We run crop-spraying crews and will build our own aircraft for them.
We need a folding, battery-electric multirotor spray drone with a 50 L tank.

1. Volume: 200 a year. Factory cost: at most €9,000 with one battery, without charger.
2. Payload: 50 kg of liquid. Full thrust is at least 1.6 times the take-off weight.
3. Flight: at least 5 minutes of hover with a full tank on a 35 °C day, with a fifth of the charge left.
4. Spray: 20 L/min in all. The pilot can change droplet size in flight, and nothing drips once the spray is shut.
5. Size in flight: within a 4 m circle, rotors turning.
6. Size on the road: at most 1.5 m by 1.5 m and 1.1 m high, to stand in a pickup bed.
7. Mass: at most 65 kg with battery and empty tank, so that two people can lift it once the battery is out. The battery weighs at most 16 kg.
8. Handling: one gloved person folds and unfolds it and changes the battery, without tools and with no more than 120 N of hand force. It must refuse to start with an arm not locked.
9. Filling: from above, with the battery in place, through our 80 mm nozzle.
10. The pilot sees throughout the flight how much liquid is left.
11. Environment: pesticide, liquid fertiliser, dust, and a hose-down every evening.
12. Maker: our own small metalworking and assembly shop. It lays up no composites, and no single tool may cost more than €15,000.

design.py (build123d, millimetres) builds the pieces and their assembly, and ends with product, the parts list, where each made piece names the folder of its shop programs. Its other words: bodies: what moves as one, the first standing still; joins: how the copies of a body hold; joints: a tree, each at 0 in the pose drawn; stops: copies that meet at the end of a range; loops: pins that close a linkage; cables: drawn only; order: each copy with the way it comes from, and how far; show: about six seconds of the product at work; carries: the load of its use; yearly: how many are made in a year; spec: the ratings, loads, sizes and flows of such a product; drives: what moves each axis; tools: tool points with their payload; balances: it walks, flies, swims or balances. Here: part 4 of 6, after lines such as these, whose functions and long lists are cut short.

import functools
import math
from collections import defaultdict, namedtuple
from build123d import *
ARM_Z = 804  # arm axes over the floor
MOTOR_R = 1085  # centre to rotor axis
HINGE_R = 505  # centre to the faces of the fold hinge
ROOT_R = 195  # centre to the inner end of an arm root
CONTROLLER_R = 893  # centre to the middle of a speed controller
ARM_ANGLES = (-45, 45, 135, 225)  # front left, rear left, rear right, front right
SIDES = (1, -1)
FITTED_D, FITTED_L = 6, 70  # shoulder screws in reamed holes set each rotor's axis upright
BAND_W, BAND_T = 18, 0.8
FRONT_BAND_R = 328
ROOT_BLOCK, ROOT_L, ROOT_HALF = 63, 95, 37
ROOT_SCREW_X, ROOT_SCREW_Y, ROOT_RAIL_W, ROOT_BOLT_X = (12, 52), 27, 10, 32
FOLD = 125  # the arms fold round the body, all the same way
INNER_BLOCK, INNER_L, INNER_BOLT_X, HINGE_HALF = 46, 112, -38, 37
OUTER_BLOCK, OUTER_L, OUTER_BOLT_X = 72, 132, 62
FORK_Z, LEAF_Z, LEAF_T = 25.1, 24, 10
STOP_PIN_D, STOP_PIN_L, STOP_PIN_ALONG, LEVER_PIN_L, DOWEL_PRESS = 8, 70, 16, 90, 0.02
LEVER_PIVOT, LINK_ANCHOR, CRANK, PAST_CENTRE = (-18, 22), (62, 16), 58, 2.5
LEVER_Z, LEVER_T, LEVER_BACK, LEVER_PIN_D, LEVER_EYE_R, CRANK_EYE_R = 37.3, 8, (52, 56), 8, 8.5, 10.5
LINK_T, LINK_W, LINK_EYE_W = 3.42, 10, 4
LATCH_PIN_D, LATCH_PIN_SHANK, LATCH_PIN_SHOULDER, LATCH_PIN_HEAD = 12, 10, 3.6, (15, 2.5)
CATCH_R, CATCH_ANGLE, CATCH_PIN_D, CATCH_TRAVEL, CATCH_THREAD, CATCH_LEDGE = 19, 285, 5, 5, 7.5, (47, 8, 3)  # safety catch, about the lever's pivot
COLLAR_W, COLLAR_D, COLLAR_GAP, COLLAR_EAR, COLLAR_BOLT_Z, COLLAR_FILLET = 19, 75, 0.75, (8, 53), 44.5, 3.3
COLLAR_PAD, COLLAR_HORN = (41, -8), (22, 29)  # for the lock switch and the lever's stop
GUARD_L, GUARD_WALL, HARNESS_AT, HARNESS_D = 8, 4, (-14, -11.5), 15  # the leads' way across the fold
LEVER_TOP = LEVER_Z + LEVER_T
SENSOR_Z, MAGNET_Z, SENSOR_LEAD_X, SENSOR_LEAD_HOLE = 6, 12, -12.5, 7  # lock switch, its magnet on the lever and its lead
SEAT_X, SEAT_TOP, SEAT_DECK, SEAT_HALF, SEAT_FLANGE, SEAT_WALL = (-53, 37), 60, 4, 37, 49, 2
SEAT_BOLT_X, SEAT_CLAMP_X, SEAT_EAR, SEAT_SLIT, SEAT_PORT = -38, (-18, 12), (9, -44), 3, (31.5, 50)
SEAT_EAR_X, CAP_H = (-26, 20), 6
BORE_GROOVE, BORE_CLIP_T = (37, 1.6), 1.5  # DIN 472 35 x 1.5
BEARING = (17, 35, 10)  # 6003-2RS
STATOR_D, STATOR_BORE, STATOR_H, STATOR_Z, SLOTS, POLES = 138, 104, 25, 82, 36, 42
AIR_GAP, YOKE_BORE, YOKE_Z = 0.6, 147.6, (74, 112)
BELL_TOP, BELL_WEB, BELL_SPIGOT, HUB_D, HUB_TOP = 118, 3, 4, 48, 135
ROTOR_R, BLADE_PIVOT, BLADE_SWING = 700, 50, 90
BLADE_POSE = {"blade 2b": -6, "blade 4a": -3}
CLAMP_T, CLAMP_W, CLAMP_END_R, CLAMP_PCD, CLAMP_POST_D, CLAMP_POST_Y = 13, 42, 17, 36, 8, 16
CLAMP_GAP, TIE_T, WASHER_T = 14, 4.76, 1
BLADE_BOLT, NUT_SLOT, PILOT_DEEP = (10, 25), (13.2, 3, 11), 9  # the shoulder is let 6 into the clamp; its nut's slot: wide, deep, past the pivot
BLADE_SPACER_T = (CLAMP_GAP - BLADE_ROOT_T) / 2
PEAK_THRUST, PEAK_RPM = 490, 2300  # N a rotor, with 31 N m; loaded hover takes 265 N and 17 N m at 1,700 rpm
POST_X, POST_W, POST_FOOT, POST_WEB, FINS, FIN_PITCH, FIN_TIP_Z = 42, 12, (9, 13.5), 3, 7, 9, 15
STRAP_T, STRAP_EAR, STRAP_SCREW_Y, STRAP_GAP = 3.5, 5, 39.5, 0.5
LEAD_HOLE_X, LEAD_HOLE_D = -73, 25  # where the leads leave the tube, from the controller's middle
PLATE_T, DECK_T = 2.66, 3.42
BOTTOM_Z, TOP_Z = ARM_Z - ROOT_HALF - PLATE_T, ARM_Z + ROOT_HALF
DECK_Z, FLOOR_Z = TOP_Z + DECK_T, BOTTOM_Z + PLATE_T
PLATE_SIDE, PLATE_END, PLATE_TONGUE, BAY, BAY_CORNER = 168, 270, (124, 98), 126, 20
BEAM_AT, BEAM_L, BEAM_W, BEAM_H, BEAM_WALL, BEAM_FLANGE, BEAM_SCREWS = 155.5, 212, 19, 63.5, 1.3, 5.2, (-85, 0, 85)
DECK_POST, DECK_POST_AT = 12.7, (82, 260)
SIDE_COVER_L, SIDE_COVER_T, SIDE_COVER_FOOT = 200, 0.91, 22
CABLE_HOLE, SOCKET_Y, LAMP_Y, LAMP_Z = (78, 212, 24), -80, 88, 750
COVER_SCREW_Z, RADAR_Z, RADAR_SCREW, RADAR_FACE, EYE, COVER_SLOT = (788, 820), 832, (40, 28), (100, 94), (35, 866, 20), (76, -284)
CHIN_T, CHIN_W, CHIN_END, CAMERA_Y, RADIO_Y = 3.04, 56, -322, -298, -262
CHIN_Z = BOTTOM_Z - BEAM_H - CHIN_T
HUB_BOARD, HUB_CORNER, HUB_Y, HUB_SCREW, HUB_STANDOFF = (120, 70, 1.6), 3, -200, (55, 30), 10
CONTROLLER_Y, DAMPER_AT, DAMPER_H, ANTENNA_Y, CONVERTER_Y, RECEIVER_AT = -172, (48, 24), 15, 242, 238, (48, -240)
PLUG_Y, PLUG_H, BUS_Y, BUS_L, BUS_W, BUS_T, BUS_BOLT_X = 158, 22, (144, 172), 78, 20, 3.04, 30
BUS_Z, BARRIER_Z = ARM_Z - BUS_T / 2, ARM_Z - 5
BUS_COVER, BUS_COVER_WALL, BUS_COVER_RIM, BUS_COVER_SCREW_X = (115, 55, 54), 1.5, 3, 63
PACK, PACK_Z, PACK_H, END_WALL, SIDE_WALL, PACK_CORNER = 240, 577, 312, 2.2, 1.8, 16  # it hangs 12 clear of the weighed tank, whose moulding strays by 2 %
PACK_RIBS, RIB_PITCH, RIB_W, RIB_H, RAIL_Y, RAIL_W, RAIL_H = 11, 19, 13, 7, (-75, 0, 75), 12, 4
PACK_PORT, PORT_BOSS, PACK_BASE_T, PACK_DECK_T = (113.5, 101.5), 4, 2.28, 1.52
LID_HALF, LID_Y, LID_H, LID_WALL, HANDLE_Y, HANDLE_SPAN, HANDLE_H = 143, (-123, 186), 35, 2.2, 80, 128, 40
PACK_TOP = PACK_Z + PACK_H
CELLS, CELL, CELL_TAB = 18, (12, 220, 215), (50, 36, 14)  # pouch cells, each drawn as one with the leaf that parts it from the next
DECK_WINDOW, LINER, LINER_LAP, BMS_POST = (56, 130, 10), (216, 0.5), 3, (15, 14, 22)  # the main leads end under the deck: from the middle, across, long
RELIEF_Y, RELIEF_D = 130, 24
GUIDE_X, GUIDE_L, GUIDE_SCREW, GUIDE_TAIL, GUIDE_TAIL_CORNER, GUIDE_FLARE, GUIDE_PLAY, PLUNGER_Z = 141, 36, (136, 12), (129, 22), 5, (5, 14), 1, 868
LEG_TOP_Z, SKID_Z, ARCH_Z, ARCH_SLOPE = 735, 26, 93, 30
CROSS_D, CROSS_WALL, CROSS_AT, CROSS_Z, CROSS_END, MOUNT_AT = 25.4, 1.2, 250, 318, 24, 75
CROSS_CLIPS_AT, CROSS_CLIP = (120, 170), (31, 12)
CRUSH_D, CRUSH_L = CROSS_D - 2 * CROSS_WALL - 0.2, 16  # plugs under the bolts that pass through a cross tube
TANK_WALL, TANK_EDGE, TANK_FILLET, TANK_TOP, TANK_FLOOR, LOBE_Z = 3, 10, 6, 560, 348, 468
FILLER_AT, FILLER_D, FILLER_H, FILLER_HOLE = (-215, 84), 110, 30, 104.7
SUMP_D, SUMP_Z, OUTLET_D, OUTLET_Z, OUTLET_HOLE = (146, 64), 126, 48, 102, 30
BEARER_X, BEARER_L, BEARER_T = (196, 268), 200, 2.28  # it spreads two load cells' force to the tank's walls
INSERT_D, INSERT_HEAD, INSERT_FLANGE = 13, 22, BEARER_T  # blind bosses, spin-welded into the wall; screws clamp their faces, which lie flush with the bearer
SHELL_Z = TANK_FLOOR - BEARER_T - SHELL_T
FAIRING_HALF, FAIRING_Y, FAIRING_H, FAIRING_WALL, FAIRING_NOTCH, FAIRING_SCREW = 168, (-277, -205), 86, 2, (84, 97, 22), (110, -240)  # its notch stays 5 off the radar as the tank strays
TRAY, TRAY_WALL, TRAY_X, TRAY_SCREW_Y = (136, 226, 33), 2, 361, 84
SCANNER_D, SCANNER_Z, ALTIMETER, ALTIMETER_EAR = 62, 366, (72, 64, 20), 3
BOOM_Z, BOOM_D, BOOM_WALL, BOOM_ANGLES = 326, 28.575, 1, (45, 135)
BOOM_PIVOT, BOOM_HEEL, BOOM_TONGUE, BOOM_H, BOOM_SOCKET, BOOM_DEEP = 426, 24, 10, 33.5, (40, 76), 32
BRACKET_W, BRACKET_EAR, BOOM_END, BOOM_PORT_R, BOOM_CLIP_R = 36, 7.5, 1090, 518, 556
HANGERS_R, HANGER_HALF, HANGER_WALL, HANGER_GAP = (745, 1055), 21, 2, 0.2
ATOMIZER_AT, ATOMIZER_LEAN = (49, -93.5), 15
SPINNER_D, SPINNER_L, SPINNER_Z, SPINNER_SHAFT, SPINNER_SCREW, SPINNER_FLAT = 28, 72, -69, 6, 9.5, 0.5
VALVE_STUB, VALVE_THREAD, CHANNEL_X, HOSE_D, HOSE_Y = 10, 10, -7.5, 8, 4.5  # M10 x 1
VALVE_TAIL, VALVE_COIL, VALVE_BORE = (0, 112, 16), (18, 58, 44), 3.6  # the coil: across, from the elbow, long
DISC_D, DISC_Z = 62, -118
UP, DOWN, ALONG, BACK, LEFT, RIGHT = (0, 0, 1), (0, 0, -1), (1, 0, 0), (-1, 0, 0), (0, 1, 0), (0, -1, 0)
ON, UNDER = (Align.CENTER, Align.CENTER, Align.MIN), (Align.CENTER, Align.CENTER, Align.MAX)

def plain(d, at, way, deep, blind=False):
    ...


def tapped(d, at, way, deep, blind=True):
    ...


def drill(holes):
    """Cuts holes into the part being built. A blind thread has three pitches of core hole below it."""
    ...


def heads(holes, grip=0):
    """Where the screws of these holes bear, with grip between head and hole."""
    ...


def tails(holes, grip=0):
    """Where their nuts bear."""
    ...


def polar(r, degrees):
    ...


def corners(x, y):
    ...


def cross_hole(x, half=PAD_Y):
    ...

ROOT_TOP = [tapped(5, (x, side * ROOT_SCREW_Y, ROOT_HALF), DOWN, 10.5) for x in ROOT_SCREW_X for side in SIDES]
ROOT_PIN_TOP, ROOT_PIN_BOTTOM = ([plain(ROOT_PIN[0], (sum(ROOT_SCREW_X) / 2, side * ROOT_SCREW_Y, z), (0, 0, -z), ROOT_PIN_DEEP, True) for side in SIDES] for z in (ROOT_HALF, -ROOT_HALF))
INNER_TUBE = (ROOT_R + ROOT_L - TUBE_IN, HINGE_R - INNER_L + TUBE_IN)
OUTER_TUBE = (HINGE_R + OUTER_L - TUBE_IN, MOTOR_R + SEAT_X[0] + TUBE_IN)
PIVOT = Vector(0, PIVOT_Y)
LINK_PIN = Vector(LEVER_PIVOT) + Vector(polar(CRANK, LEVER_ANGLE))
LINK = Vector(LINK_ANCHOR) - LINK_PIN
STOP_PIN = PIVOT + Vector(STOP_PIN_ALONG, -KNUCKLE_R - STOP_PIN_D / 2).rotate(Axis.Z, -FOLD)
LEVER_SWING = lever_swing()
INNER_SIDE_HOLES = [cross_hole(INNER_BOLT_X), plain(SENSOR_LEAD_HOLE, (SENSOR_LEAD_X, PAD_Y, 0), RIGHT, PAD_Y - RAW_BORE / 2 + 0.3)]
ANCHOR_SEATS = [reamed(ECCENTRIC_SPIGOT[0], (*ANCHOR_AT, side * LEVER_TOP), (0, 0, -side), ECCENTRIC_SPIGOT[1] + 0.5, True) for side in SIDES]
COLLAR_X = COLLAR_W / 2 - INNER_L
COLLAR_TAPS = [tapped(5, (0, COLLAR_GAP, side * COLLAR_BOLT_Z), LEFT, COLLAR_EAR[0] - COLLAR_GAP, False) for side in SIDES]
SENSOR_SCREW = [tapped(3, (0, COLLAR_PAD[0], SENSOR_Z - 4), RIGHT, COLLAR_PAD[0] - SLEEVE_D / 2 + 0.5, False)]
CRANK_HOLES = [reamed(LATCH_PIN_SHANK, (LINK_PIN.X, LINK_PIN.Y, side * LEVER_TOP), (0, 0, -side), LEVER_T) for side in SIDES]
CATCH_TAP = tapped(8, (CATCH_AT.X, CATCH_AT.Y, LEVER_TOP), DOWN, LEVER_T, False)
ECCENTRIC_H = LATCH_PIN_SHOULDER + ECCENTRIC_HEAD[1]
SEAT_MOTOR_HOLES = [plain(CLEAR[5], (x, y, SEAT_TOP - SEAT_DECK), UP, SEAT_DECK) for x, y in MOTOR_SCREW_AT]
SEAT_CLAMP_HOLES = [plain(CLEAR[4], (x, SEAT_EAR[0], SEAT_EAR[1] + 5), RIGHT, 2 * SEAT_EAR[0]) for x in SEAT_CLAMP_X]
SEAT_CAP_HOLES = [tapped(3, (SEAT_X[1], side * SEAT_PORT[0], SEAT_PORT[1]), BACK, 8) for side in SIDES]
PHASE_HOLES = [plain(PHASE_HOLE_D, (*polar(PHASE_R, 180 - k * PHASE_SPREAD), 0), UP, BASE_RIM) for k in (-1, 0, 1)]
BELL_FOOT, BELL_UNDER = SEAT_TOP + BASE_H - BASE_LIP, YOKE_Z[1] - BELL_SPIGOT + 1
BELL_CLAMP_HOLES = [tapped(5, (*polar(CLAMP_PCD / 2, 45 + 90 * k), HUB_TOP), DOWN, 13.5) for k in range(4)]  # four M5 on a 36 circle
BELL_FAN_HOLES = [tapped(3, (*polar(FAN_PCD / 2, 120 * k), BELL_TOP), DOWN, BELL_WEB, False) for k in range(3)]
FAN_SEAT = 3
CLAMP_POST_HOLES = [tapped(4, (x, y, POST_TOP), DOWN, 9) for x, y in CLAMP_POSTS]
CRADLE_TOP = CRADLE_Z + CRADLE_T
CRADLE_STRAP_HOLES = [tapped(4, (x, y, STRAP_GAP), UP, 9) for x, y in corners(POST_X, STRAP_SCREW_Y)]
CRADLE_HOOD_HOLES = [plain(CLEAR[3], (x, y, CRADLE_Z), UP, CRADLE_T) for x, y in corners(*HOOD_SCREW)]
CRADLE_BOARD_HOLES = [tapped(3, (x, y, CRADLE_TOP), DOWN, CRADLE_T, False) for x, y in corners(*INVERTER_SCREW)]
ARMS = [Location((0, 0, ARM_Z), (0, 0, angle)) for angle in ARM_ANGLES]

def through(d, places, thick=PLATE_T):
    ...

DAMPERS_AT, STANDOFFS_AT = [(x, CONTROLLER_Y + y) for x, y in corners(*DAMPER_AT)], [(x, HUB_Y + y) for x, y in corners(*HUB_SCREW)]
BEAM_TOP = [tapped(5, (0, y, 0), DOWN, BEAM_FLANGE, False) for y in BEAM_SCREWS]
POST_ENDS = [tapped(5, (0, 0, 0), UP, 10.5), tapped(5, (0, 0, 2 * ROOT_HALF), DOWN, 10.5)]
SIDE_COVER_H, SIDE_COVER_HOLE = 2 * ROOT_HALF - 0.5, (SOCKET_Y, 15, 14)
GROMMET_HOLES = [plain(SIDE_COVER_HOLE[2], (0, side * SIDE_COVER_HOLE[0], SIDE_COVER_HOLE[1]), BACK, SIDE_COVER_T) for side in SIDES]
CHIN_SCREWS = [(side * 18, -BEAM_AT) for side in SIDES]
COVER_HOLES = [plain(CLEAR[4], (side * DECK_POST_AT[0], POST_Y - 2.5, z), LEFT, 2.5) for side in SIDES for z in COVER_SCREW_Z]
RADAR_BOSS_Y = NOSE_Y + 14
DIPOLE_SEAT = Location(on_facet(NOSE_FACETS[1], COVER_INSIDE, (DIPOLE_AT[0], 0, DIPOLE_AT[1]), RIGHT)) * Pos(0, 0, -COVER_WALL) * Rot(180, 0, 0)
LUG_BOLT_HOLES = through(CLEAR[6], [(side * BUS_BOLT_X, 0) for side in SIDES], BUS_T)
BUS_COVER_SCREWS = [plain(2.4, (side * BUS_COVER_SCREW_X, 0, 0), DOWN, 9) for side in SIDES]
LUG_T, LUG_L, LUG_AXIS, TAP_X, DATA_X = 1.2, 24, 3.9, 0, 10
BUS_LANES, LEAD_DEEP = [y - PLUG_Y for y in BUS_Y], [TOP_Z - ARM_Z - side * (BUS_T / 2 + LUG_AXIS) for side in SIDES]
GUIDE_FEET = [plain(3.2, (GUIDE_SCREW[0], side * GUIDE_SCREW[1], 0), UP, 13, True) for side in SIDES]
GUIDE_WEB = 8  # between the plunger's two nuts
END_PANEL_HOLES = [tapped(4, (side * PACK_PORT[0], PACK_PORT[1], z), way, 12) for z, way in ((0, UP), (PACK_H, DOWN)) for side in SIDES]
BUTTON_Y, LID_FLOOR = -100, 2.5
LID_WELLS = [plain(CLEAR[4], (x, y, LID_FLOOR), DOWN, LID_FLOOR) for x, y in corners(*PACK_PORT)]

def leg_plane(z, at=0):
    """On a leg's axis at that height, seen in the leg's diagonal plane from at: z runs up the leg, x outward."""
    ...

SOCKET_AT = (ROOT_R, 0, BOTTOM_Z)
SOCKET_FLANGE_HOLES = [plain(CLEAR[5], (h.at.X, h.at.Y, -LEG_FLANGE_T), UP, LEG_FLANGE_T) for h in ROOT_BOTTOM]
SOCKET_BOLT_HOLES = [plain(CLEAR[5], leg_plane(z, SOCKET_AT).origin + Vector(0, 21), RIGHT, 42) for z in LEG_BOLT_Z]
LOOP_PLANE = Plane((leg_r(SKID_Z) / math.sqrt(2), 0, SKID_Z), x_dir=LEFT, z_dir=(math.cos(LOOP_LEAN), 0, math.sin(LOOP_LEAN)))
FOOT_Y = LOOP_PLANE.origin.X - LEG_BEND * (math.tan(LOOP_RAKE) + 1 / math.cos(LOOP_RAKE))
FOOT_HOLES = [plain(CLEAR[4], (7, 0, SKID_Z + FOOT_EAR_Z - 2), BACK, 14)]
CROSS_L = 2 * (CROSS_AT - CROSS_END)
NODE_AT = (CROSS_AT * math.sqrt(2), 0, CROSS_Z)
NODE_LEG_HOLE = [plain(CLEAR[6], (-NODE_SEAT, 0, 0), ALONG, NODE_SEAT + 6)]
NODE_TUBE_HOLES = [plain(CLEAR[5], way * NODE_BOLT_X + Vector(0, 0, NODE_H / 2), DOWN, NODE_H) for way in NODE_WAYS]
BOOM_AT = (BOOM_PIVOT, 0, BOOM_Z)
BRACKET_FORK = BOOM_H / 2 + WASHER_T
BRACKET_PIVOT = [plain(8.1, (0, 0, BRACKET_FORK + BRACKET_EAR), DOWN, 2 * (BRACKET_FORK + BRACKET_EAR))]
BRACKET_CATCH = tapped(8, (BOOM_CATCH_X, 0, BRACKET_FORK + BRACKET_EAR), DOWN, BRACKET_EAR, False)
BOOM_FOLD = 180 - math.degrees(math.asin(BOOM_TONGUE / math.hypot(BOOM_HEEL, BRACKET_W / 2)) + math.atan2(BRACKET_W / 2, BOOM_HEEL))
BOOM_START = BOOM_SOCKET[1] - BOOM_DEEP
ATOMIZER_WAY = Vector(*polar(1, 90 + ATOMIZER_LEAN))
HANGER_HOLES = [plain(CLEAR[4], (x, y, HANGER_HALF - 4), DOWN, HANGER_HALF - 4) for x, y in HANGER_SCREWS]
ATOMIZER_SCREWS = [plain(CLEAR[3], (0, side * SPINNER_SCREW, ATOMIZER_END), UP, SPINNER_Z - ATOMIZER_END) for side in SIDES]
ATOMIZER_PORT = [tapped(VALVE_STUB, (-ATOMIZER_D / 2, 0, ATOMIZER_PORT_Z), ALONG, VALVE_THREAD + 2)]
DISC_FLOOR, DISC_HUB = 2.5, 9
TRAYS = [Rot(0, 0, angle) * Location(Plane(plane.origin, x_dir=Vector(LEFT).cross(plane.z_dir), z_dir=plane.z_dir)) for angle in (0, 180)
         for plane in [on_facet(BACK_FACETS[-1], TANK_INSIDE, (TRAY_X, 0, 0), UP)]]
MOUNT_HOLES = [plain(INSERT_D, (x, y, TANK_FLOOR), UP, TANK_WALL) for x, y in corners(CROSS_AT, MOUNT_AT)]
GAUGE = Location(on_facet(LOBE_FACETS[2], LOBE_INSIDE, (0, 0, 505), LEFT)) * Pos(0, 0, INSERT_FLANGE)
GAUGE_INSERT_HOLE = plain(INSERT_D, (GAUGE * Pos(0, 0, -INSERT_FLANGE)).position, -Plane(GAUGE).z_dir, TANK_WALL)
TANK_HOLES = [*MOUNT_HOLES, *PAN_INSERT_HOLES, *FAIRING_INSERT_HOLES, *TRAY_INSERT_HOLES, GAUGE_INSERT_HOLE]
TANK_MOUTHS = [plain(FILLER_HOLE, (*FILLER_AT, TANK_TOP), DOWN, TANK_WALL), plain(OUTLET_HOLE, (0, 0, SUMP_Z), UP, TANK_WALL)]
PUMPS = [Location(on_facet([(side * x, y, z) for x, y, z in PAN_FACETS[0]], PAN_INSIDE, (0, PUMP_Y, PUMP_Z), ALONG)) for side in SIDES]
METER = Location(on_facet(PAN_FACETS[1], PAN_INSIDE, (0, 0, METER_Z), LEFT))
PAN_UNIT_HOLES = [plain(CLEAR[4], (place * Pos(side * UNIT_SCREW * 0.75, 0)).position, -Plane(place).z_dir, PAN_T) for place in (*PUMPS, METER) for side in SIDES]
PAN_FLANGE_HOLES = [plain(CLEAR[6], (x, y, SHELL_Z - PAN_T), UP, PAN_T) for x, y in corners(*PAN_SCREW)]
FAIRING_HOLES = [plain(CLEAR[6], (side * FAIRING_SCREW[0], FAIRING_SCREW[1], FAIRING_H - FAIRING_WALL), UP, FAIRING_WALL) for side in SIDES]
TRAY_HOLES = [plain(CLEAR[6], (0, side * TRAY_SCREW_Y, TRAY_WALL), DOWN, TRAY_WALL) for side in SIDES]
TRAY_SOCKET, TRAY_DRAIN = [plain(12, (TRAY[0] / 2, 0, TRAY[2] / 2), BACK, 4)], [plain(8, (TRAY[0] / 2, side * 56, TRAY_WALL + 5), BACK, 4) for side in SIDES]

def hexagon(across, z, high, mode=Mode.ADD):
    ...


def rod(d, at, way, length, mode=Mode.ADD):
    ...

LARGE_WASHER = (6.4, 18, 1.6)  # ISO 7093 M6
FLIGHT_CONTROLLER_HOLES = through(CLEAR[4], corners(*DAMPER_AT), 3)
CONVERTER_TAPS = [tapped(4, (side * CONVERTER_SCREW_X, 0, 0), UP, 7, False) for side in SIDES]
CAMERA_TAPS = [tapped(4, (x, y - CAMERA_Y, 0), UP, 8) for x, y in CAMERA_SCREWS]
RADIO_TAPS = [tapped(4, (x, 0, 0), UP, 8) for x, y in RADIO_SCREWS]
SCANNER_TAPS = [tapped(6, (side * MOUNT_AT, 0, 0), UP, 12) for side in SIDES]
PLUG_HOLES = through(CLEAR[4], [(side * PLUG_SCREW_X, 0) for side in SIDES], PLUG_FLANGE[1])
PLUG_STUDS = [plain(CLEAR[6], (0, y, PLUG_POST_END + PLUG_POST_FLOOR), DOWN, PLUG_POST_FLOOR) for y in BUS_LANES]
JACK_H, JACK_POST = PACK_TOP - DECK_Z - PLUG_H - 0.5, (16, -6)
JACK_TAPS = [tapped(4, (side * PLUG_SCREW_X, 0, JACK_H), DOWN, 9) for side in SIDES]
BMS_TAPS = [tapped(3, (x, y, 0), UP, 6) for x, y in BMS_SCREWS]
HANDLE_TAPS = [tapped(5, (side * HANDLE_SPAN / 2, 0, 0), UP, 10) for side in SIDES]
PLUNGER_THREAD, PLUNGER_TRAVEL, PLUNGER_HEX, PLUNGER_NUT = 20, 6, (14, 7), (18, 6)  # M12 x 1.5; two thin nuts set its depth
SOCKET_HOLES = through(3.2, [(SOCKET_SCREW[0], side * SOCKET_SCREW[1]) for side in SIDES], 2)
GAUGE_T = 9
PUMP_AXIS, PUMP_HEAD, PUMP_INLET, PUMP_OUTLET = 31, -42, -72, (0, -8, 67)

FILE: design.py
def make_drip_stop():
    """A solenoid valve on an elbow: a spring shuts it, and its coil opens it at any pressure. Opened with the pumps at rest, it lets the
    tank's head drive the air out through the disc, which floods the pump. Drawn open"""
    _, tail, z = VALVE_TAIL
    with BuildPart() as valve:
        rod(VALVE_STUB, (0, 0, 0), DOWN, VALVE_THREAD)
        hexagon(VALVE_STUB + 4, 0, 4)
        rod(VALVE_STUB + 3, (0, 0, 4), UP, z + 2)
        rod(VALVE_STUB - 1, (0, 0, z), LEFT, VALVE_COIL[1])
        rod(6.4, (0, 0, z), LEFT, tail)
        rod(VALVE_COIL[0], (0, VALVE_COIL[1], z), LEFT, VALVE_COIL[2])
        chamfer(valve.edges().filter_by(GeomType.CIRCLE).filter_by(lambda edge: abs(2 * edge.radius - VALVE_COIL[0]) < 0.01), 3)
        rod(VALVE_BORE, (0, 0, -VALVE_THREAD), UP, VALVE_THREAD + z + 2.5, Mode.SUBTRACT)
        rod(VALVE_BORE, (0, 0, z), LEFT, tail, Mode.SUBTRACT)
    return valve.part


SPINNER_TAPS = [tapped(3, (0, side * SPINNER_SCREW, 0), UP, 6) for side in SIDES]
SPINDLE_END = DISC_Z + DISC_FLOOR - SPINNER_Z
SPINDLE_TAPS = [tapped(3, (0, 0, SPINDLE_END), UP, 8)]


def make_atomizer_motor():
    with BuildPart() as motor:
        rod(SPINNER_D, (0, 0, 0), UP, SPINNER_L)
        rod(SPINNER_SHAFT + 0.1, (0, 0, 0), UP, SPINNER_L - 3, Mode.SUBTRACT)
        rod(15, (0, 0, 10), UP, SPINNER_L - 20, Mode.SUBTRACT)
        drill(SPINNER_TAPS)
    return motor.part


def make_atomizer_spindle():
    with BuildPart() as spindle:
        rod(SPINNER_SHAFT, (0, 0, SPINDLE_END), UP, SPINNER_L - 3.5 - SPINDLE_END)
        rod(14, (0, 0, 10.05), UP, SPINNER_L - 20.1)
        with Locations((SPINNER_SHAFT - SPINNER_FLAT, 0, SPINDLE_END)):
            Box(SPINNER_SHAFT, SPINNER_SHAFT, DISC_HUB, align=ON, mode=Mode.SUBTRACT)
        drill(SPINDLE_TAPS)
    return spindle.part


# ---------------------------------------------------------------- where each copy stands, and the order of assembly
AT, BODIES = defaultdict(list), defaultdict(list)
JOINS, JOINTS, STOPS, LOOPS, DRIVES, CABLES = [], [], [], [], [], []
HERE, FLIP, HALF_TURNS = Location(), Rot(180, 0, 0), [Rot(0, 0, 0), Rot(0, 0, 180)]


def xyz(vector):
    return [round(v, 4) + 0.0 for v in Vector(vector)]


def facing(at, way, x_dir=None):
    return Location(Plane(at, x_dir=x_dir, z_dir=way))


class Group:
    """Pieces that are built together, in a frame of their own; its steps are their order of assembly."""

    def __init__(self, name, frame=HERE, body="frame"):
        self.name, self.frame, self.body, self.steps = name, frame, body, []

    def point(self, *at):
        return xyz((self.frame * Pos(*at)).position)

    def way(self, way):
        return xyz(Vector(self.point(way)) - self.frame.position)

    def note(self, name, place=HERE, body=None):
        AT[name].append(self.frame * place)
        copy = f"{name}-{len(AT[name])}"
        BODIES[body or self.body].append(copy)
        return copy

    def step(self, copies, way=UP, travel=60):
        self.steps.append({"put": copies, "from": self.way(way), "travel": travel} if self.steps else {"put": copies})

    def put(self, name, place=HERE, way=UP, travel=60, body=None, **joined):
        """One copy; joined names how and to what, such as glue="Cell-1"."""
        copy = self.note(name, place, body)
        self.step([copy], way, travel)
        JOINS.extend([copy, other, how] for how, other in joined.items())
        return copy

    def fit(self, name, places, travel=30, body=None, **joined):
        """Screws, nuts, pins and the like, each along its own axis."""
        ways, copies = defaultdict(list), [self.note(name, place, body) for place in places]
        for copy, place in zip(copies, places):
            ways[tuple(xyz(Plane(place).z_dir))].append(copy)
            JOINS.extend([copy, other, how] for how, other in joined.items())
        for way, together in ways.items():
            self.step(together, way, travel)
        return copies

    def screw(self, name, holes, grip=0, body=None):
        return self.fit(name, heads(holes, grip), float(name.split("x")[-1]) + 2, body)

    def bolt(self, size, holes, grip=0):
        self.screw(f"Screw {size}", holes, grip)
        self.fit(f"Lock nut {size.split('x')[0]}", tails(holes, grip), 14)

    def cross_bolt(self, holes):
        self.fit("Fitted bolt", heads(holes), FITTED_L + 12)
        self.fit("Lock nut M5", tails(holes), 14)

    def take(self, group, way=UP, travel=100):
        self.steps.append({"group": group.name, "steps": group.steps})
        self.step([f"@{group.name}"], way, travel)
        if len(self.steps) == 2:
            self.steps = list(group.steps)

    def joint(self, kind, name, on, at, axis=UP, **more):
        JOINTS.append({"name": name, "type": kind, "on": on, "moves": name, "at": self.point(at), "axis": self.way(axis), **more})


def moved(place, holes):
    """Holes of a piece, as they lie when it stands at place."""
    return [h._replace(at=(place * Pos(h.at)).position, way=(place * Pos(h.way)).position - place.position) for h in holes]


def reverse(holes):
    return [h._replace(at=h.at + h.way * h.deep, way=-h.way) for h in holes]


def build_motor(n, arm):
    motor, rotor = Group(f"motor {n}", arm.frame * Pos(MOTOR_R, 0), arm.body), f"rotor {n}"
    base, inner_rings = motor.put("Motor base", Pos(0, 0, SEAT_TOP)), []
    for z in (BELL_FOOT - BEARING[2], SEAT_TOP):
        outer, inner = motor.note("Bearing outer ring", Pos(0, 0, z)), motor.note("Bearing inner ring", Pos(0, 0, z), rotor)
        motor.step([outer, inner], DOWN)
        JOINS.append([outer, base, "press"])
        inner_rings.append(inner)
        if z > SEAT_TOP:
            motor.put("Bearing spacer", Pos(0, 0, SEAT_TOP + BEARING[2]), DOWN)
            motor.put("Inner spacer", Pos(0, 0, SEAT_TOP + BEARING[2]), DOWN, body=rotor)
    motor.put("Bore circlip", Pos(0, 0, SEAT_TOP - BORE_CLIP_T), DOWN, 10, snap=base)
    motor.fit("Phase grommet", heads(moved(Pos(0, 0, SEAT_TOP), PHASE_HOLES)), 15, snap=base)
    stator, winding = (motor.note(name, Pos(0, 0, STATOR_Z)) for name in ("Stator", "Stator winding"))
    motor.step([stator, winding])
    JOINS.append([stator, base, "glue"])

    spun = Group(f"bell {n}", motor.frame * Rot(0, 0, 90), rotor)
    bell = spun.put("Rotor bell")
    shaft = spun.put("Motor shaft", travel=90, press=bell)
    yoke = spun.put("Rotor yoke", Pos(0, 0, YOKE_Z[0]), DOWN, glue=bell)
    magnets = spun.put("Magnet ring", Pos(0, 0, STATOR_Z), DOWN, glue=yoke)
    spun.put("Cooling cover", Pos(0, 0, BELL_TOP))
    spun.screw("Button screw M3x6", BELL_FAN_HOLES, FAN_SEAT)
    clamp = spun.put("Blade clamp", Pos(0, 0, HUB_TOP))
    spun.screw("Button screw M5x25", BELL_CLAMP_HOLES, CLAMP_T)
    motor.take(spun)
    JOINS.extend([inner, shaft, "press"] for inner in inner_rings)
    motor.put("Shaft circlip", Pos(0, 0, SEAT_TOP - 1.05), DOWN, 10, rotor, snap=shaft)
    motor.joint("hinge", rotor, arm.body, (0, 0, HUB_TOP))
    DRIVES.append({"joint": rotor, "by": [stator, magnets], "rated": 19, "peak": 32, "speed": PEAK_RPM * 6})
    return motor, Group(f"blades {n}", spun.frame * Pos(0, 0, HUB_TOP + CLAMP_T), rotor), clamp


def fit_blades(n, head, clamp):
    pivots, name = [turn * Pos(BLADE_PIVOT, 0) for turn in HALF_TURNS], "Blade CCW" if n % 2 else "Blade CW"
    head.steps.append(None)
    washers = head.fit("Blade spacer", pivots)
    for letter, pivot, washer in zip("ab", pivots, washers):
        joint = f"blade {n}{letter}"
        pose = BLADE_POSE.get(joint, 0)
        blade, ends = head.put(name, pivot * Pos(0, 0, CLAMP_GAP / 2) * Rot(0, 0, pose), body=joint), [-BLADE_SWING - pose, BLADE_SWING - pose]
        head.joint("hinge", joint, head.body, pivot.position, range=ends, holds_by=[washer, blade])
        STOPS.extend({"joint": joint, "at": end, "between": [blade, clamp]} for end in ends)
    head.fit("Blade spacer", [pivot * Pos(0, 0, CLAMP_GAP - BLADE_SPACER_T) for pivot in pivots])
    head.put("Clamp tie", Pos(0, 0, CLAMP_GAP))
    head.screw("Button screw M4x12", moved(Pos(0, 0, -CLAMP_T), CLAMP_POST_HOLES), TIE_T)
    for pivot in pivots:
        head.put("Lock nut M8", pivot * Pos(0, 0, NUT_SLOT[1] - CLAMP_T) * FLIP, pivot.position.normalized(), 30)
    head.fit("Blade bolt", [pivot * Pos(0, 0, CLAMP_GAP + TIE_T - BLADE_BOLT[1]) for pivot in pivots], 40)
    return head.steps[1:]


def build_controller(n, arm):
    unit = Group(f"controller {n}", arm.frame * Pos(CONTROLLER_R, 0), arm.body)
    unit.put("Controller cradle")
    unit.put("Inverter", Pos(0, 0, CRADLE_TOP))
    unit.screw("Screw M3x8", CRADLE_BOARD_HOLES, 4)
    unit.put("Controller hood", Pos(0, 0, CRADLE_TOP))
    unit.screw("Tapping screw 2.9x13", CRADLE_HOOD_HOLES)
    return unit


def folded_blades(n):
    return {joint: side * BLADE_SWING - BLADE_POSE.get(joint, 0) for side, joint in zip(SIDES, (f"blade {n}a", f"blade {n}b"))}


def fit_catch(group, joint, on, at):
    case, pin = group.note("Catch body", Pos(at), on), group.note("Catch pin", Pos(at), joint)
    group.step([case, pin], UP, 20)
    group.joint("slide", joint, on, at, range=[0, CATCH_TRAVEL], holds_by=[case, pin])
    return pin


def build_hinge(n, frame):
    hinge, arm = Group(f"hinge {n}", frame * Pos(HINGE_R, 0)), f"arm {n}"
    ends = lambda at, z: [facing((at.X, at.Y, side * z), (0, 0, side)) for side in SIDES]
    inner = hinge.put("Inner hinge")
    stop = hinge.put("Stop pin", Pos(STOP_PIN.X, STOP_PIN.Y, -STOP_PIN_L / 2), UP, STOP_PIN_L + 10, press=inner)
    hinge.fit("Cable guard", [facing((-0.2, 0, 0), ALONG)], glue=inner)
    hinge.fit("Switch grommet", heads(INNER_SIDE_HOLES[1:]), 10, snap=inner)
    leaf = Group(f"leaf {n}", hinge.frame, arm)
    outer = leaf.put("Outer hinge")
    leaf.fit("Hinge bush", ends(PIVOT, LEAF_Z), 12, press=outer)
    leaf.fit("Cable guard", [facing((0.2, 0, 0), BACK)], glue=outer)
    hinge.take(leaf, ALONG, 40)
    pin = hinge.put("Hinge pin", Pos(PIVOT.X, PIVOT.Y, HINGE_HALF), travel=85)
    hinge.put("Pin clip", Pos(PIVOT.X, PIVOT.Y, -HINGE_HALF - 1.15) * Rot(0, 0, 90), RIGHT, 15, snap=pin)
    hinge.put("Band clamp", Pos(OUTER_L - BAND_W / 2 - 1, 0), ALONG, 30, arm, clamp=outer)

    collar = hinge.put("Lock collar", Pos(COLLAR_X, 0), LEFT, clamp=inner)
    hinge.put("Collar cap", Pos(COLLAR_X, 0) * FLIP, RIGHT, clamp=inner)
    hinge.screw("Screw M5x16", moved(Pos(COLLAR_X, 0), COLLAR_TAPS), COLLAR_EAR[0] + COLLAR_GAP)
    hinge.put("Lock switch", facing((COLLAR_X, COLLAR_PAD[0], SENSOR_Z), LEFT, UP), LEFT)
    hinge.screw("Screw M3x10", moved(Pos(COLLAR_X, 0), SENSOR_SCREW), 6)

    lever = Group(f"lever {n}", hinge.frame, f"lever {n}")
    handle = lever.put("Lock lever")
    lever.fit("Lock magnet", [facing((COLLAR_X, LEVER_BACK[0], MAGNET_Z), RIGHT)], glue=handle)
    hinge.take(lever, LEFT, 60)
    hinge.put("Lever pivot", Pos(*LEVER_PIVOT, -LEVER_PIN_L / 2), UP, LEVER_PIN_L + 10, press=inner)
    catch_pin = fit_catch(hinge, f"catch {n}", lever.body, CATCH_TAP.at)
    for side, link in zip(SIDES, (f"upper link {n}", f"lower link {n}")):
        z = side * (LEVER_TOP + (LATCH_PIN_SHOULDER - LINK_T) / 2)
        hinge.put("Lock link", facing((LINK_PIN.X, LINK_PIN.Y, z), (0, 0, side), LINK), (0, 0, side), body=link)
        hinge.joint("hinge", link, lever.body, (LINK_PIN.X, LINK_PIN.Y, z))
        LOOPS.append({"between": [link, arm], "at": hinge.point(*LINK_ANCHOR, z), "axis": hinge.way(UP)})
    for side, latch_pin in zip(SIDES, hinge.fit("Latch pin", heads(CRANK_HOLES), 20, lever.body, press=handle)):
        hinge.put("Pin clip", Pos(LINK_PIN.X, LINK_PIN.Y, side * (LEVER_Z - 0.65) - 0.5) * Rot(0, 0, 90), RIGHT, 15, lever.body, snap=latch_pin)
    hinge.fit("Link eccentric", [facing(seat.at, -seat.way, (side, 0, 0)) for side, seat in zip(SIDES, ANCHOR_SEATS)], 16, arm)
    hinge.screw("Button screw M6x20", ANCHOR_SEATS, ECCENTRIC_H, arm)
    # Shut, the links' draw holds the lever past dead centre with 10 N m, and the catch pins it to the inner hinge.
    # Open, the catch's pin only rides on the ledge, so a hand on the arm can't load it; for the road the folded arms are strapped to each other.
    # The switch closes within 4 of the magnet, which is 2 when the lever is shut and 5.7 at dead centre.
    freed = folded_blades(n) | {f"catch {n}": CATCH_TRAVEL}
    hinge.joint("hinge", lever.body, "frame", LEVER_PIVOT, DOWN, range=[0, LEVER_SWING], after=freed, holds_by=[catch_pin, inner])
    # The arm's range below 0 is the links' stretch over dead centre.
    hinge.joint("hinge", arm, "frame", PIVOT, DOWN, range=[-0.03, FOLD], after=freed)
    STOPS.extend([{"joint": lever.body, "at": 0, "between": [handle, collar]}, {"joint": lever.body, "at": LEVER_SWING, "between": [outer, stop]}])
    return hinge


def build_arm(n, frame):
    near, far = Group(f"arm {n}", frame), Group(None, frame, f"arm {n}")
    near.take(build_hinge(n, frame))
    far.steps = near.steps
    tube_in = near.put("Inner tube", Pos(INNER_TUBE[0], 0), BACK, 100)
    near.cross_bolt([cross_hole(HINGE_R + INNER_BOLT_X)])
    if ARM_ANGLES[n - 1] in (-45, 225):
        near.put("Tube band", Pos(FRONT_BAND_R, 0), BACK, 150, clamp=tube_in)
    tube_out = far.put("Outer tube", Pos(OUTER_TUBE[0], 0), ALONG, 100)
    far.cross_bolt([cross_hole(HINGE_R + OUTER_BOLT_X)])

    far.put("Lead grommet", Pos(CONTROLLER_R + LEAD_HOLE_X, 0), UP, 20, snap=tube_out)
    far.take(build_controller(n, far))
    for side in SIDES:
        far.put("Controller strap", Pos(CONTROLLER_R + side * POST_X, 0, -STRAP_GAP) * FLIP, DOWN, clamp=tube_out)
    far.screw("Screw M4x12", moved(Pos(CONTROLLER_R, 0), CRADLE_STRAP_HOLES), 2 * STRAP_GAP + STRAP_EAR)

    end = Pos(MOTOR_R, 0)
    far.put("Motor seat", end, ALONG, 100, clamp=tube_out)
    far.cross_bolt([cross_hole(MOTOR_R + SEAT_BOLT_X)])
    far.bolt("M4x25", moved(end, SEAT_CLAMP_HOLES))
    motor, head, clamp = build_motor(n, far)
    far.take(motor, UP, 30)
    far.screw("Screw M5x12", moved(end, SEAT_MOTOR_HOLES))
    far.put("Seat cap", end * facing((SEAT_X[1], 0, 0), ALONG, LEFT), ALONG)
    far.screw("Button screw M3x12", moved(end, SEAT_CAP_HOLES), CAP_H)
    return near, fit_blades(n, head, clamp)


LUGS = {(pole, side, face): Pos(side * BUS_BOLT_X, y, ARM_Z + face * BUS_T / 2) * Rot(0, 0, 90 - 90 * side) * (HERE if face > 0 else FLIP)
        for pole, y in enumerate(BUS_Y) for side in SIDES for face in SIDES}
GUIDES = {name: [Pos(0, y, DECK_Z) * turn for turn in HALF_TURNS] for name, y in (("Key guide", RAIL_Y[0]), ("Battery guide", RAIL_Y[-1]))}
PLUNGERS = [facing((side * (GUIDE_X + PLUNGER_NUT[1]), RAIL_Y[-1], PLUNGER_Z), (side, 0, 0)) for side in SIDES]
CONTROLLER_Z, HUB_Z, CHIN_TOP = DECK_Z + DAMPER_H, FLOOR_Z + HUB_STANDOFF, CHIN_Z + CHIN_T
BEAM_FACE, BEAM_MIDDLE = BEAM_AT + BEAM_W / 2, BOTTOM_Z - BEAM_H / 2


def build_deck():
    deck = Group("deck")
    plate = deck.put("Top plate", Pos(0, 0, TOP_Z))
    for name, places in GUIDES.items():
        deck.fit(name, places, 100)
        deck.screw("Tapping screw 3.9x13", [hole for place in places for hole in moved(place, GUIDE_FEET)], DECK_T)
    deck.fit("Plunger nut", [facing((side * (GUIDE_X - GUIDE_WEB), RAIL_Y[-1], PLUNGER_Z), (-side, 0, 0), UP) for side in SIDES])
    box, rim, plug = Group("bus box"), Pos(0, PLUG_Y, TOP_Z), Pos(0, PLUG_Y, DECK_Z)
    cover = box.put("Bus cover", rim)
    for pole, y in enumerate(BUS_Y):
        bus = Group(f"bus {pole + 1}")
        bar = bus.put("Bus bar", Pos(0, y, BUS_Z))
        bus.fit("Clinch nut", [Pos(0, y, BUS_Z) * FLIP], 10, press=bar)
        bus.fit("Cable lug", [place for key, place in LUGS.items() if key[0] == pole])
        bus.bolt("M6x16", moved(Pos(0, y, BUS_Z), LUG_BOLT_HOLES), LUG_T)
        box.take(bus, UP, 60)
    box.fit("Bus gate", [rim * turn * Pos(BUS_COVER[0] / 2 - BUS_COVER_WALL, 0) for turn in HALF_TURNS], 40, glue=cover)
    deck.take(box, DOWN, 30)
    JOINS.append([cover, plate, "glue"])
    deck.screw("Tapping screw 2.9x9.5", moved(rim, BUS_COVER_SCREWS), DECK_T)
    connector = deck.put("Battery plug", plug)
    deck.fit("Screw M6x12", heads(moved(plug, PLUG_STUDS)), 75)
    deck.fit("Button screw M4x8", heads(moved(plug, PLUG_HOLES)))
    deck.fit("Plug bung", [plug * Pos(0, y, PLUG_H) for y in BUS_LANES], 15, press=connector)
    deck.fit("Deck grommet", [Pos(-CABLE_HOLE[0], -CABLE_HOLE[1], DECK_Z)], 10, snap=plate)
    deck.fit("Damper", [Pos(x, y, DECK_Z) for x, y in DAMPERS_AT])
    deck.fit("Lock nut M4", [Pos(x, y, TOP_Z) * FLIP for x, y in DAMPERS_AT], 14)
    deck.put("Flight controller", Pos(0, CONTROLLER_Y, CONTROLLER_Z))
    deck.fit("Lock nut M4", heads(moved(Pos(0, CONTROLLER_Y, CONTROLLER_Z), FLIGHT_CONTROLLER_HOLES)), 14)
    # Antennas, receiver and lamps are bonded with acrylic foam tape
    deck.fit("Satellite antenna", [Pos(0, side * ANTENNA_Y, DECK_Z) for side in SIDES], glue=plate)
    deck.put("Radio receiver", Pos(*RECEIVER_AT, DECK_Z) * Rot(0, 0, 90), glue=plate)
    return deck


def build_frame():
    frame = Group("centre frame")
    frame.put("Bottom plate", Pos(0, 0, BOTTOM_Z))
    for turn in HALF_TURNS:
        place = turn * Pos(PLATE_SIDE, 0, FLOOR_Z)
        cover = frame.put("Side cover", place)
        frame.fit("Side grommet", heads(moved(place, GROMMET_HOLES)), 10, snap=cover)
    for k in range(4):
        place = Rot(0, 0, 90 * k) * Pos(BEAM_AT, 0, BOTTOM_Z)
        beam = frame.put("Frame beam", place, DOWN)
        frame.screw("Button screw M5x10", moved(place, BEAM_TOP), PLATE_T + (0 if k % 2 else SIDE_COVER_T))
        if k % 2 == 0:
            socket, lamp = (facing(((1 - k) * BEAM_FACE, y, z), (1 - k, 0, 0), LEFT) for y, z in ((SOCKET_Y, BEAM_MIDDLE), (LAMP_Y, LAMP_Z)))
            frame.fit("Payload socket", [socket], glue=beam)
            frame.screw("Tapping screw 2.9x6.5", moved(socket, SOCKET_HOLES))
            frame.fit("Position lamp", [lamp], glue=beam)
    posts = [Pos(x, y, FLOOR_Z) for x, y in corners(*DECK_POST_AT)]
    frame.fit("Deck post", posts)
    frame.screw("Button screw M5x12", [moved(post, POST_ENDS)[0] for post in posts], PLATE_T)
    roots = [frame.put("Arm root", arm * Pos(ROOT_R, 0)) for arm in ARMS]

    def pin_roots(holes, plate):
        for arm, root in zip(ARMS, roots):
            frame.fit("Root pin", heads(moved(arm * Pos(ROOT_R, 0), holes), plate), 15, press=root)

    pin_roots(ROOT_PIN_BOTTOM, PLATE_T)
    frame.fit("Standoff", [Pos(x, y, FLOOR_Z) for x, y in STANDOFFS_AT])
    frame.screw("Button screw M3x6", [plain(3, (x, y, BOTTOM_Z), UP, PLATE_T) for x, y in STANDOFFS_AT])  # from below, so that the board comes out through the nose
    frame.put("Hub board", Pos(0, HUB_Y, HUB_Z))
    frame.screw("Button screw M3x6", moved(Pos(0, HUB_Y, HUB_Z), through(3.2, corners(*HUB_SCREW), HUB_BOARD[2])))
    frame.put("Power module", Pos(0, CONVERTER_Y, FLOOR_Z))
    frame.screw("Button screw M4x8", moved(Pos(0, CONVERTER_Y, FLOOR_Z), CONVERTER_TAPS), PLATE_T)
    frame.take(build_deck(), UP, 100)
    frame.screw("Button screw M5x12", [*(hole for arm in ARMS for hole in moved(arm * Pos(ROOT_R, 0), ROOT_TOP)), *(moved(post, POST_ENDS)[1] for post in posts)], DECK_T)
    pin_roots(ROOT_PIN_TOP, DECK_T)

    chin = Group("chin")
    chin.put("Chin plate", Pos(0, 0, CHIN_Z))
    radio, camera = Pos(0, RADIO_Y, CHIN_Z) * FLIP, Pos(0, CAMERA_Y, CHIN_TOP)
    chin.put("Video link", radio, DOWN)
    chin.screw("Button screw M4x10", moved(radio, RADIO_TAPS), CHIN_T)
    chin.put("Camera", camera)
    chin.screw("Button screw M4x10", moved(camera, CAMERA_TAPS), CHIN_T)
    frame.take(chin, DOWN)
    frame.screw("Button screw M5x10", [plain(5, (x, y, CHIN_Z), UP, CHIN_T) for x, y in CHIN_SCREWS])
    return frame, roots


def build_cover(name, turn):
    cover, radar = Group(name.lower(), turn), facing((0, RADAR_BOSS_Y, RADAR_Z), LEFT, ALONG)
    shell = cover.put(name)
    cover.put("Link antenna", DIPOLE_SEAT, LEFT, 200, glue=shell)
    cover.put("Obstacle radar", radar, LEFT, 200)
    cover.screw("Tapping screw 2.9x9.5", moved(radar, through(3.2, corners(*RADAR_SCREW), 2)))
    return cover


CELL_X = [(k - (CELLS - 1) / 2) * CELL[0] for k in range(CELLS)]
TAB_TOP, LID_Z = PACK_Z + CELL[2] + CELL_TAB[2], PACK_TOP + PACK_DECK_T


def build_battery():
    pack, walls = Group("battery", body="battery"), [turn * Pos(0, 0, PACK_Z) for turn in HALF_TURNS]
    base = pack.put("Battery base", Pos(0, 0, PACK_Z - PACK_BASE_T))
    # The seams of base and walls are bonded; deck and lid are bedded in butyl that doesn't set, so that the pack can be opened.
    # Tabs and links are varnished once they are welded
    cells = [pack.put("Cell", Pos(x, 0, PACK_Z), glue=base) for x in CELL_X]
    links = pack.fit("Cell link", [Pos(x + CELL[0] / 2, (-1) ** k * CELL_TAB[0], TAB_TOP) for k, x in enumerate(CELL_X[:-1])])
    JOINS.extend([link, cell, "solder"] for k, link in enumerate(links) for cell in cells[k:k + 2])
    middle, panels, ends = PACK_Z + CELL[2] / 2, [], []
    for side, wall in zip(SIDES, walls):  # self-adhesive foam pads press the stack and give as it swells
        panel = Group(f"battery side {len(panels) + 1}", body="battery")
        panels.append(panel.put("Battery side panel", wall, glue=base))
        panel.fit("Cell pad", [facing((side * (PACK / 2 - SIDE_WALL), 0, middle), (-side, 0, 0), LEFT)], glue=panels[-1])
        pack.take(panel, (side, 0, 0), 30)
    for side, wall in zip(SIDES, walls):  # the ribbed panels are pushed on last, and squeeze the thermal pads onto the cells' edges
        pack.fit("Thermal pad", [facing((0, side * CELL[1] / 2, middle), (0, side, 0), ALONG)], glue=cells[CELLS // 2])
        ends.append(pack.put("Battery end panel", wall, (0, side, 0), 40, glue=base))
    JOINS.extend([panel, end, "glue"] for panel in panels for end in ends)
    pack.screw("Button screw M4x12", [hole for wall in walls for hole in moved(wall, END_PANEL_HOLES[:2])], PACK_BASE_T)

    head, jack = Group("battery head", body="battery"), Pos(0, PLUG_Y, PACK_TOP - JACK_H)
    deck = head.put("Battery deck", Pos(0, 0, PACK_TOP))
    head.put("Deck liner", Pos(0, 0, PACK_TOP - LINER[1]), DOWN, glue=deck)
    head.put("Battery manager", Pos(0, 0, LID_Z))
    head.screw("Button screw M3x6", moved(Pos(0, 0, LID_Z), BMS_TAPS), PACK_DECK_T)
    head.put("Battery jack", jack, DOWN, glue=deck)
    head.screw("Button screw M4x10", moved(jack, JACK_TAPS), PACK_DECK_T)
    lid = head.put("Battery lid", Pos(0, 0, LID_Z))
    head.put("Power button", Pos(0, BUTTON_Y, LID_Z + LID_H), snap=lid)
    head.put("Relief vent", Pos(0, RELIEF_Y, LID_Z + LID_H), snap=lid)
    handles = [Pos(0, side * HANDLE_Y, LID_Z + LID_H) for side in SIDES]
    head.fit("Battery handle", handles)
    head.screw("Screw M5x45", [hole for handle in handles for hole in moved(handle, HANDLE_TAPS)], LID_H + PACK_DECK_T)
    pack.take(head)
    pack.screw("Button screw M4x12", moved(Pos(0, 0, LID_Z), LID_WELLS))
    return pack, panels[0]

def build_tank():
    tank = Group("tank")
    vessel = tank.put("Tank")
    for name, mouth in zip(("Filler neck", "Outlet neck"), heads(TANK_MOUTHS)):
        tank.fit(name, [mouth], 10, weld=vessel)
    tank.fit("Tank insert", heads(TANK_HOLES), 20, weld=vessel)
    tank.fit("Level gauge", [GAUGE])
    tank.screw("Button screw M6x16", [GAUGE_INSERT_HOLE], INSERT_FLANGE + GAUGE_T)
    tank.put("Filler cap", Pos(*FILLER_AT, TANK_TOP + FILLER_H))
    fairing = Pos(0, 0, LOBE_Z - INSERT_FLANGE - FAIRING_H)
    tank.put("Front fairing", fairing, DOWN)
    tank.fit("Large washer", heads(moved(fairing, FAIRING_HOLES)))
    tank.screw("Button screw M6x16", moved(fairing, FAIRING_HOLES), LARGE_WASHER[2])
    for place in TRAYS:
        tray = place * Pos(0, 0, INSERT_FLANGE)
        box = tank.put("Driver tray", tray, Plane(tray).z_dir)
        tank.put("Spray driver", tray * Pos(0, 0, TRAY_WALL), Plane(tray).z_dir)
        tank.screw("Button screw M6x16", moved(tray, TRAY_HOLES), 3)
        tank.fit("Service socket", [tray * facing(TRAY_SOCKET[0].at, ALONG, LEFT)], snap=box)
    for turn in HALF_TURNS:
        tank.put("Tank bearer", turn * Pos(0, 0, TANK_FLOOR - BEARER_T), DOWN)
    tank.put("Lower shell", way=DOWN, travel=260)

    sump = Group("sump")
    sump.put("Sump cover")
    for n, place in enumerate(PUMPS, 1):
        wheel = place * facing((0, PUMP_HEAD, PUMP_AXIS), LEFT)
        parts = [sump.note("Pump", place), sump.note("Pump impeller", wheel, f"pump {n}")]
        sump.step(parts, Plane(place).z_dir)
        sump.joint("hinge", f"pump {n}", "frame", wheel.position, Plane(wheel).z_dir)
        DRIVES.append({"joint": f"pump {n}", "by": parts, "rated": 0.2, "peak": 0.4, "speed": 9000 * 6})
    sump.fit("Flowmeter", [METER])
    sump.screw("Screw M4x8", reverse(PAN_UNIT_HOLES))
    tank.take(sump, DOWN, 260)
    tank.fit("Large washer", heads(PAN_FLANGE_HOLES))
    tank.screw("Button screw M6x16", PAN_FLANGE_HOLES, LARGE_WASHER[2])
    tank.put("Tank outlet", Pos(0, 0, OUTLET_Z), DOWN, 70)
    tank.step([tank.note("Load cell", Pos(h.at.X, h.at.Y, SHELL_Z)) for h in MOUNT_HOLES], DOWN, 20)
    return tank


CROSS_TUBES = [Rot(0, 0, 90 * k) * Pos(-CROSS_L / 2, CROSS_AT, CROSS_Z) for k in range(4)]
SCANNER = Pos(0, -CROSS_AT, CROSS_Z + CROSS_D / 2)


def build_cross_tube(k):
    """The rear tube, k = 0, carries no bolts or leads between its ends, and has no plugs or clips."""
    member = Group(f"cross tube {k + 1}", CROSS_TUBES[k])
    pipe = member.put("Cross tube")
    if k:
        member.fit("Crush plug", [facing((CROSS_L / 2 + side * (MOUNT_AT - CRUSH_L / 2), 0, 0), (side, 0, 0), UP) for side in SIDES], CROSS_L / 2, glue=pipe)
        for x in CROSS_CLIPS_AT:
            for side in SIDES:
                member.put("Tube clip", Pos(CROSS_L / 2 + side * x, 0), (side, 0, 0), CROSS_L / 2, clamp=pipe)
    return member


def build_carrier():
    """The square of tubes that the tank stands on."""
    halves = []
    for name, k, angles in (("front", 2, (-45, 225)), ("rear", 0, (45, 135))):
        half = Group(f"{name} carrier")
        half.take(build_cross_tube(k))
        for angle in angles:
            half.put("Gear node", Rot(0, 0, angle) * Pos(NODE_AT), ALONG if abs(angle) == 45 else BACK)
        halves.append(half)
    carrier = halves[0]
    for k in (1, 3):
        carrier.take(build_cross_tube(k), LEFT, 60)
    carrier.take(halves[1], LEFT)
    carrier.bolt("M5x40", [hole for angle in ARM_ANGLES for hole in moved(Rot(0, 0, angle) * Pos(NODE_AT), NODE_TUBE_HOLES)])
    return carrier


def build_atomizer(k, boom, hanger):
    unit = Group(f"atomizer {k}", boom.frame * hanger * facing(Vector(ATOMIZER_AT), ATOMIZER_WAY, Vector(polar(1, ATOMIZER_LEAN))), boom.body)
    unit.put("Atomizer housing")
    parts = [unit.note("Atomizer motor", Pos(0, 0, SPINNER_Z)), unit.note("Atomizer spindle", Pos(0, 0, SPINNER_Z), f"disc {k}")]
    unit.step(parts, UP, 140)
    unit.screw("Screw M3x40", ATOMIZER_SCREWS)
    unit.fit("Drip stop", [DRIP_STOP])  # set upright in thread sealant; the hanger's ribs grip its other end
    unit.put("Atomizer disc", Pos(0, 0, DISC_Z), DOWN, body=f"disc {k}")
    unit.screw("Button screw M3x8", [plain(3, (0, 0, DISC_Z), UP, DISC_FLOOR)], body=f"disc {k}")
    unit.joint("hinge", f"disc {k}", boom.body, (0, 0, DISC_Z), DOWN)  # the way in which its screw draws tight
    DRIVES.append({"joint": f"disc {k}", "by": parts, "rated": 0.16, "peak": 0.3, "speed": 14000 * 6})  # at 14,000 rpm 5.2 L/min of fertiliser, or a pump's full 6 of water
    return unit


DRIP_STOP = facing(ATOMIZER_PORT[0].at, BACK, RIGHT)
HANGERS = [facing((r - BOOM_PIVOT, 0, 0), RIGHT, ALONG) for r in HANGERS_R]
BOOMS = [Rot(0, 0, angle) * Pos(BOOM_AT) for angle in BOOM_ANGLES]
ATOMIZERS = {}


def build_boom(n, side):
    boom = Group(f"boom {n}", BOOMS[n - 1], f"boom {n}")
    pipe = boom.put("Boom tube", Pos(BOOM_START, 0))
    boom.put("Boom clip", Pos(BOOM_CLIP_R - BOOM_PIVOT, 0), BACK, 100, glue=pipe)
    boom.put("Boom inlet", Pos(BOOM_PORT_R - BOOM_PIVOT, 0), BACK, 70, glue=pipe)
    root = boom.put("Boom root", HERE if side > 0 else FLIP, BACK, glue=pipe)
    boom.fit("Boom plug", [facing((BOOM_END - BOOM_PIVOT, 0, 0), ALONG)], glue=pipe)
    for k, hanger in enumerate(HANGERS, 2 * n - 1):
        boom.put("Hanger back", hanger, LEFT, clamp=pipe)
        ATOMIZERS[k] = build_atomizer(k, boom, hanger)
        boom.take(ATOMIZERS[k], RIGHT)
        boom.put("Hanger front", hanger, RIGHT, clamp=pipe)
        boom.screw("Tapping screw 3.9x32", moved(hanger, HANGER_HOLES))
    return boom, root


def build_drone():
    drone = build_carrier()
    drone.put("Scanning radar", SCANNER)
    drone.put("Ground radar", SCANNER * Pos(0, 0, -CROSS_D) * FLIP, DOWN)
    drone.screw("Screw M6x40", moved(SCANNER, SCANNER_TAPS), CROSS_D + ALTIMETER_EAR)
    drone.take(build_tank(), UP, 330)
    drone.fit("Lock nut M6", [Pos(h.at.X, h.at.Y, CROSS_Z - CROSS_D / 2) * FLIP for h in MOUNT_HOLES], 14)

    frame, roots = build_frame()
    for n, turn in enumerate(HALF_TURNS, 1):
        loop = Group(f"landing loop {n}", turn)
        pipe = loop.put("Landing loop", Location(LOOP_PLANE))
        for side in SIDES:
            foot = Pos(LOOP_PLANE.origin.X, side * FOOT_Y)
            loop.put("Foot", foot, DOWN, clamp=pipe)
            loop.bolt("M4x20", moved(foot, FOOT_HOLES))
        for angle in ARM_ANGLES[:2]:
            socket = Rot(0, 0, angle) * Pos(SOCKET_AT)
            loop.put("Leg socket", socket, Plane(socket * Location(leg_plane(LEG_TOP_Z))).z_dir, 140)
            loop.bolt("M5x50", moved(socket, SOCKET_BOLT_HOLES))
        drone.take(loop, loop.way(ALONG), 300)
    brackets = []
    for angle in ARM_ANGLES:
        turn = Rot(0, 0, angle)
        seat = drone.put("Boom bracket" if angle in BOOM_ANGLES else "Leg saddle", turn * Pos(BOOM_AT), polar(1, angle))
        brackets += [seat] * (angle in BOOM_ANGLES)
        drone.screw("Screw M6x75", moved(turn * Pos(NODE_AT), NODE_LEG_HOLE))
    drone.take(frame, UP, 150)
    for angle in ARM_ANGLES:
        screws = [drone.note("Screw M5x20", place) for place in heads(moved(Rot(0, 0, angle) * Pos(SOCKET_AT), SOCKET_FLANGE_HOLES))]
        drone.steps.append({"put": screws, "path": [[0, 0, -25], xyz(polar(400, angle))]})

    blades = []
    for n, (place, root) in enumerate(zip(ARMS, roots), 1):
        outward = Plane(place).x_dir
        drone.put("Band clamp", place * Pos(ROOT_R + ROOT_L - BAND_W / 2 - 1, 0), outward, 30, clamp=root)
        arm, blade_steps = build_arm(n, place)
        drone.take(arm, outward, 100)
        drone.cross_bolt(moved(place, [cross_hole(ROOT_R + ROOT_BOLT_X)]))
        blades += blade_steps
    for name, turn in zip(("Nose cover", "Tail cover"), HALF_TURNS):
        cover = build_cover(name, turn)
        drone.take(cover, cover.way(RIGHT), 200)
        drone.screw("Button screw M4x10", moved(turn, COVER_HOLES))

    for n, (side, bracket) in enumerate(zip(SIDES, brackets), 1):
        boom, root = build_boom(n, side)
        drone.take(boom, boom.way(ALONG), 60)
        washers = [drone.note("Boom washer", boom.frame * Pos(0, 0, z)) for z in (BOOM_H / 2, -BRACKET_FORK)]
        drone.step(washers, boom.way(LEFT), 40)
        drone.bolt("M8x65", moved(boom.frame, BRACKET_PIVOT))
        # Spread, the catch pins it: 100 N on its tip is 2.2 kN there, and 110 MPa in the hole. Folded, the washers' friction holds it; the catch is held pulled while it swings home.
        fork = Group(None, boom.frame)
        fork.steps = drone.steps
        catch_pin = fit_catch(fork, f"boom catch {n}", "frame", BRACKET_CATCH.at)
        boom.joint("hinge", boom.body, "frame", (0, 0, 0), (0, 0, -side), range=[0, round(BOOM_FOLD, 2)], after={f"boom catch {n}": CATCH_TRAVEL}, holds_by=[catch_pin, root])
        STOPS.extend({"joint": boom.body, "at": at, "between": [root, bracket]} for at in (0, round(BOOM_FOLD, 2)))

    drone.steps += blades  # before the battery, so that no motor can start under the fitter's hands
    pack, panel = build_battery()
    drone.take(pack, UP, PACK_H + 120)
    pins = []
    for n, place in enumerate(PLUNGERS, 1):  # to lift the pack out with both hands, both are pulled and turned to their rest
        catch = Group(f"battery catch {n}", place)
        case, pin = catch.note("Plunger body"), catch.note("Plunger pin", body=f"plunger {n}")
        catch.step([case, pin])
        catch.put("Plunger nut", Pos(0, 0, -PLUNGER_NUT[1]), DOWN, 30)
        drone.take(catch, catch.way(UP), 30)
        catch.joint("slide", f"plunger {n}", "frame", (0, 0, 0), range=[0, PLUNGER_TRAVEL], holds_by=[case, pin])
        pins.append(pin)
    drone.joint("slide", "battery", "frame", (0, 0, DECK_Z), range=[0, PACK_H + 20], comes_out=True, after={"plunger 1": PLUNGER_TRAVEL, "plunger 2": PLUNGER_TRAVEL}, holds_by=[pins[0], panel])
    return drone.steps


ORDER = build_drone()


# ---------------------------------------------------------------- cables and hoses
# Hoses are pushed over their tails and held by ear clips; leads end in keyed plugs and are tied down every 150. Clips, plugs and ties are left out
RED, NATURAL, AIRFRAME = "#c0281e plastic", "#e6e6e0 plastic", Group("airframe")
GAP_R, LANE_X, LANE_Y, LANE_Z = 170, 148, 14, 9  # between battery and arm root, beside the battery, and within an arm tube
LOW_Z, PLUG_TOP = FLOOR_Z + SIDE_COVER_HOLE[1], HUB_Z + HUB_BOARD[2] + 6
COIL_X, COIL_R, COIL_PITCH, COIL_TURNS = ROOT_R + 77, 23, 72, 2


def lay(d, *legs, finish="black rubber", bend=3.3):
    """Each leg is a group and corners in its frame; the corners are rounded to bend diameters."""
    bodies, points = zip(*[(group.body, Vector(group.point(*point))) for group, *corner_points in legs for point in corner_points])
    ways = [(b - a).normalized() for a, b in zip(points, points[1:])]
    cuts = [0, *(bend * d * math.tan(math.radians(a.get_angle(b)) / 2) for a, b in zip(ways, ways[1:])), 0]
    room = [1, *(min(1, ((b - a).length - 1) / max(p + q, 1)) for a, b, p, q in zip(points, points[1:], cuts, cuts[1:])), 1]
    cuts = [max(cut * min(room[i:i + 2]), 0.5) if 0 < i < len(ways) else 0 for i, cut in enumerate(cuts)]
    CABLES.append({"d": d, "finish": finish, "through": [[bodies[i + end], xyz(points[i + end] + way * cuts[i + end] * (1 - 2 * end)), xyz(way)] for i, way in enumerate(ways) for end in (0, 1)]})


def gap(side, end, z, r=GAP_R, x=None, y=None):
    """On the line that passes between a corner of the battery and an arm root; end is -1 at the nose."""
    x, y = (x, r * math.sqrt(2) - x) if y is None else (r * math.sqrt(2) - y, y)
    return side * x, end * y, z


def across_fold(near, far, k):
    """The way of an arm's k-th lead: coiled in the inner tube, which gives 150 mm where the fold draws out 90 and takes it back, then in a sleeve under the cross bolts."""
    (y, z), (dy, dz) = HARNESS_AT, ((-3.3, -1.8), (3.3, -1.8), (0, 3.6))[k]
    coil = [(COIL_X + 7 * k + COIL_PITCH * i / 6, *polar(COIL_R, 60 * i + 160)) for i in range(6 * COIL_TURNS + 1)]
    return (near, *coil, (HINGE_R + INNER_BOLT_X - 8, y + dy, z + dz), (HINGE_R - 10, y + dy, z + dz)), (far, (HINGE_R + 10, y + dy, z + dz), (HINGE_R + OUTER_BOLT_X + 25, y + dy, z + dz))
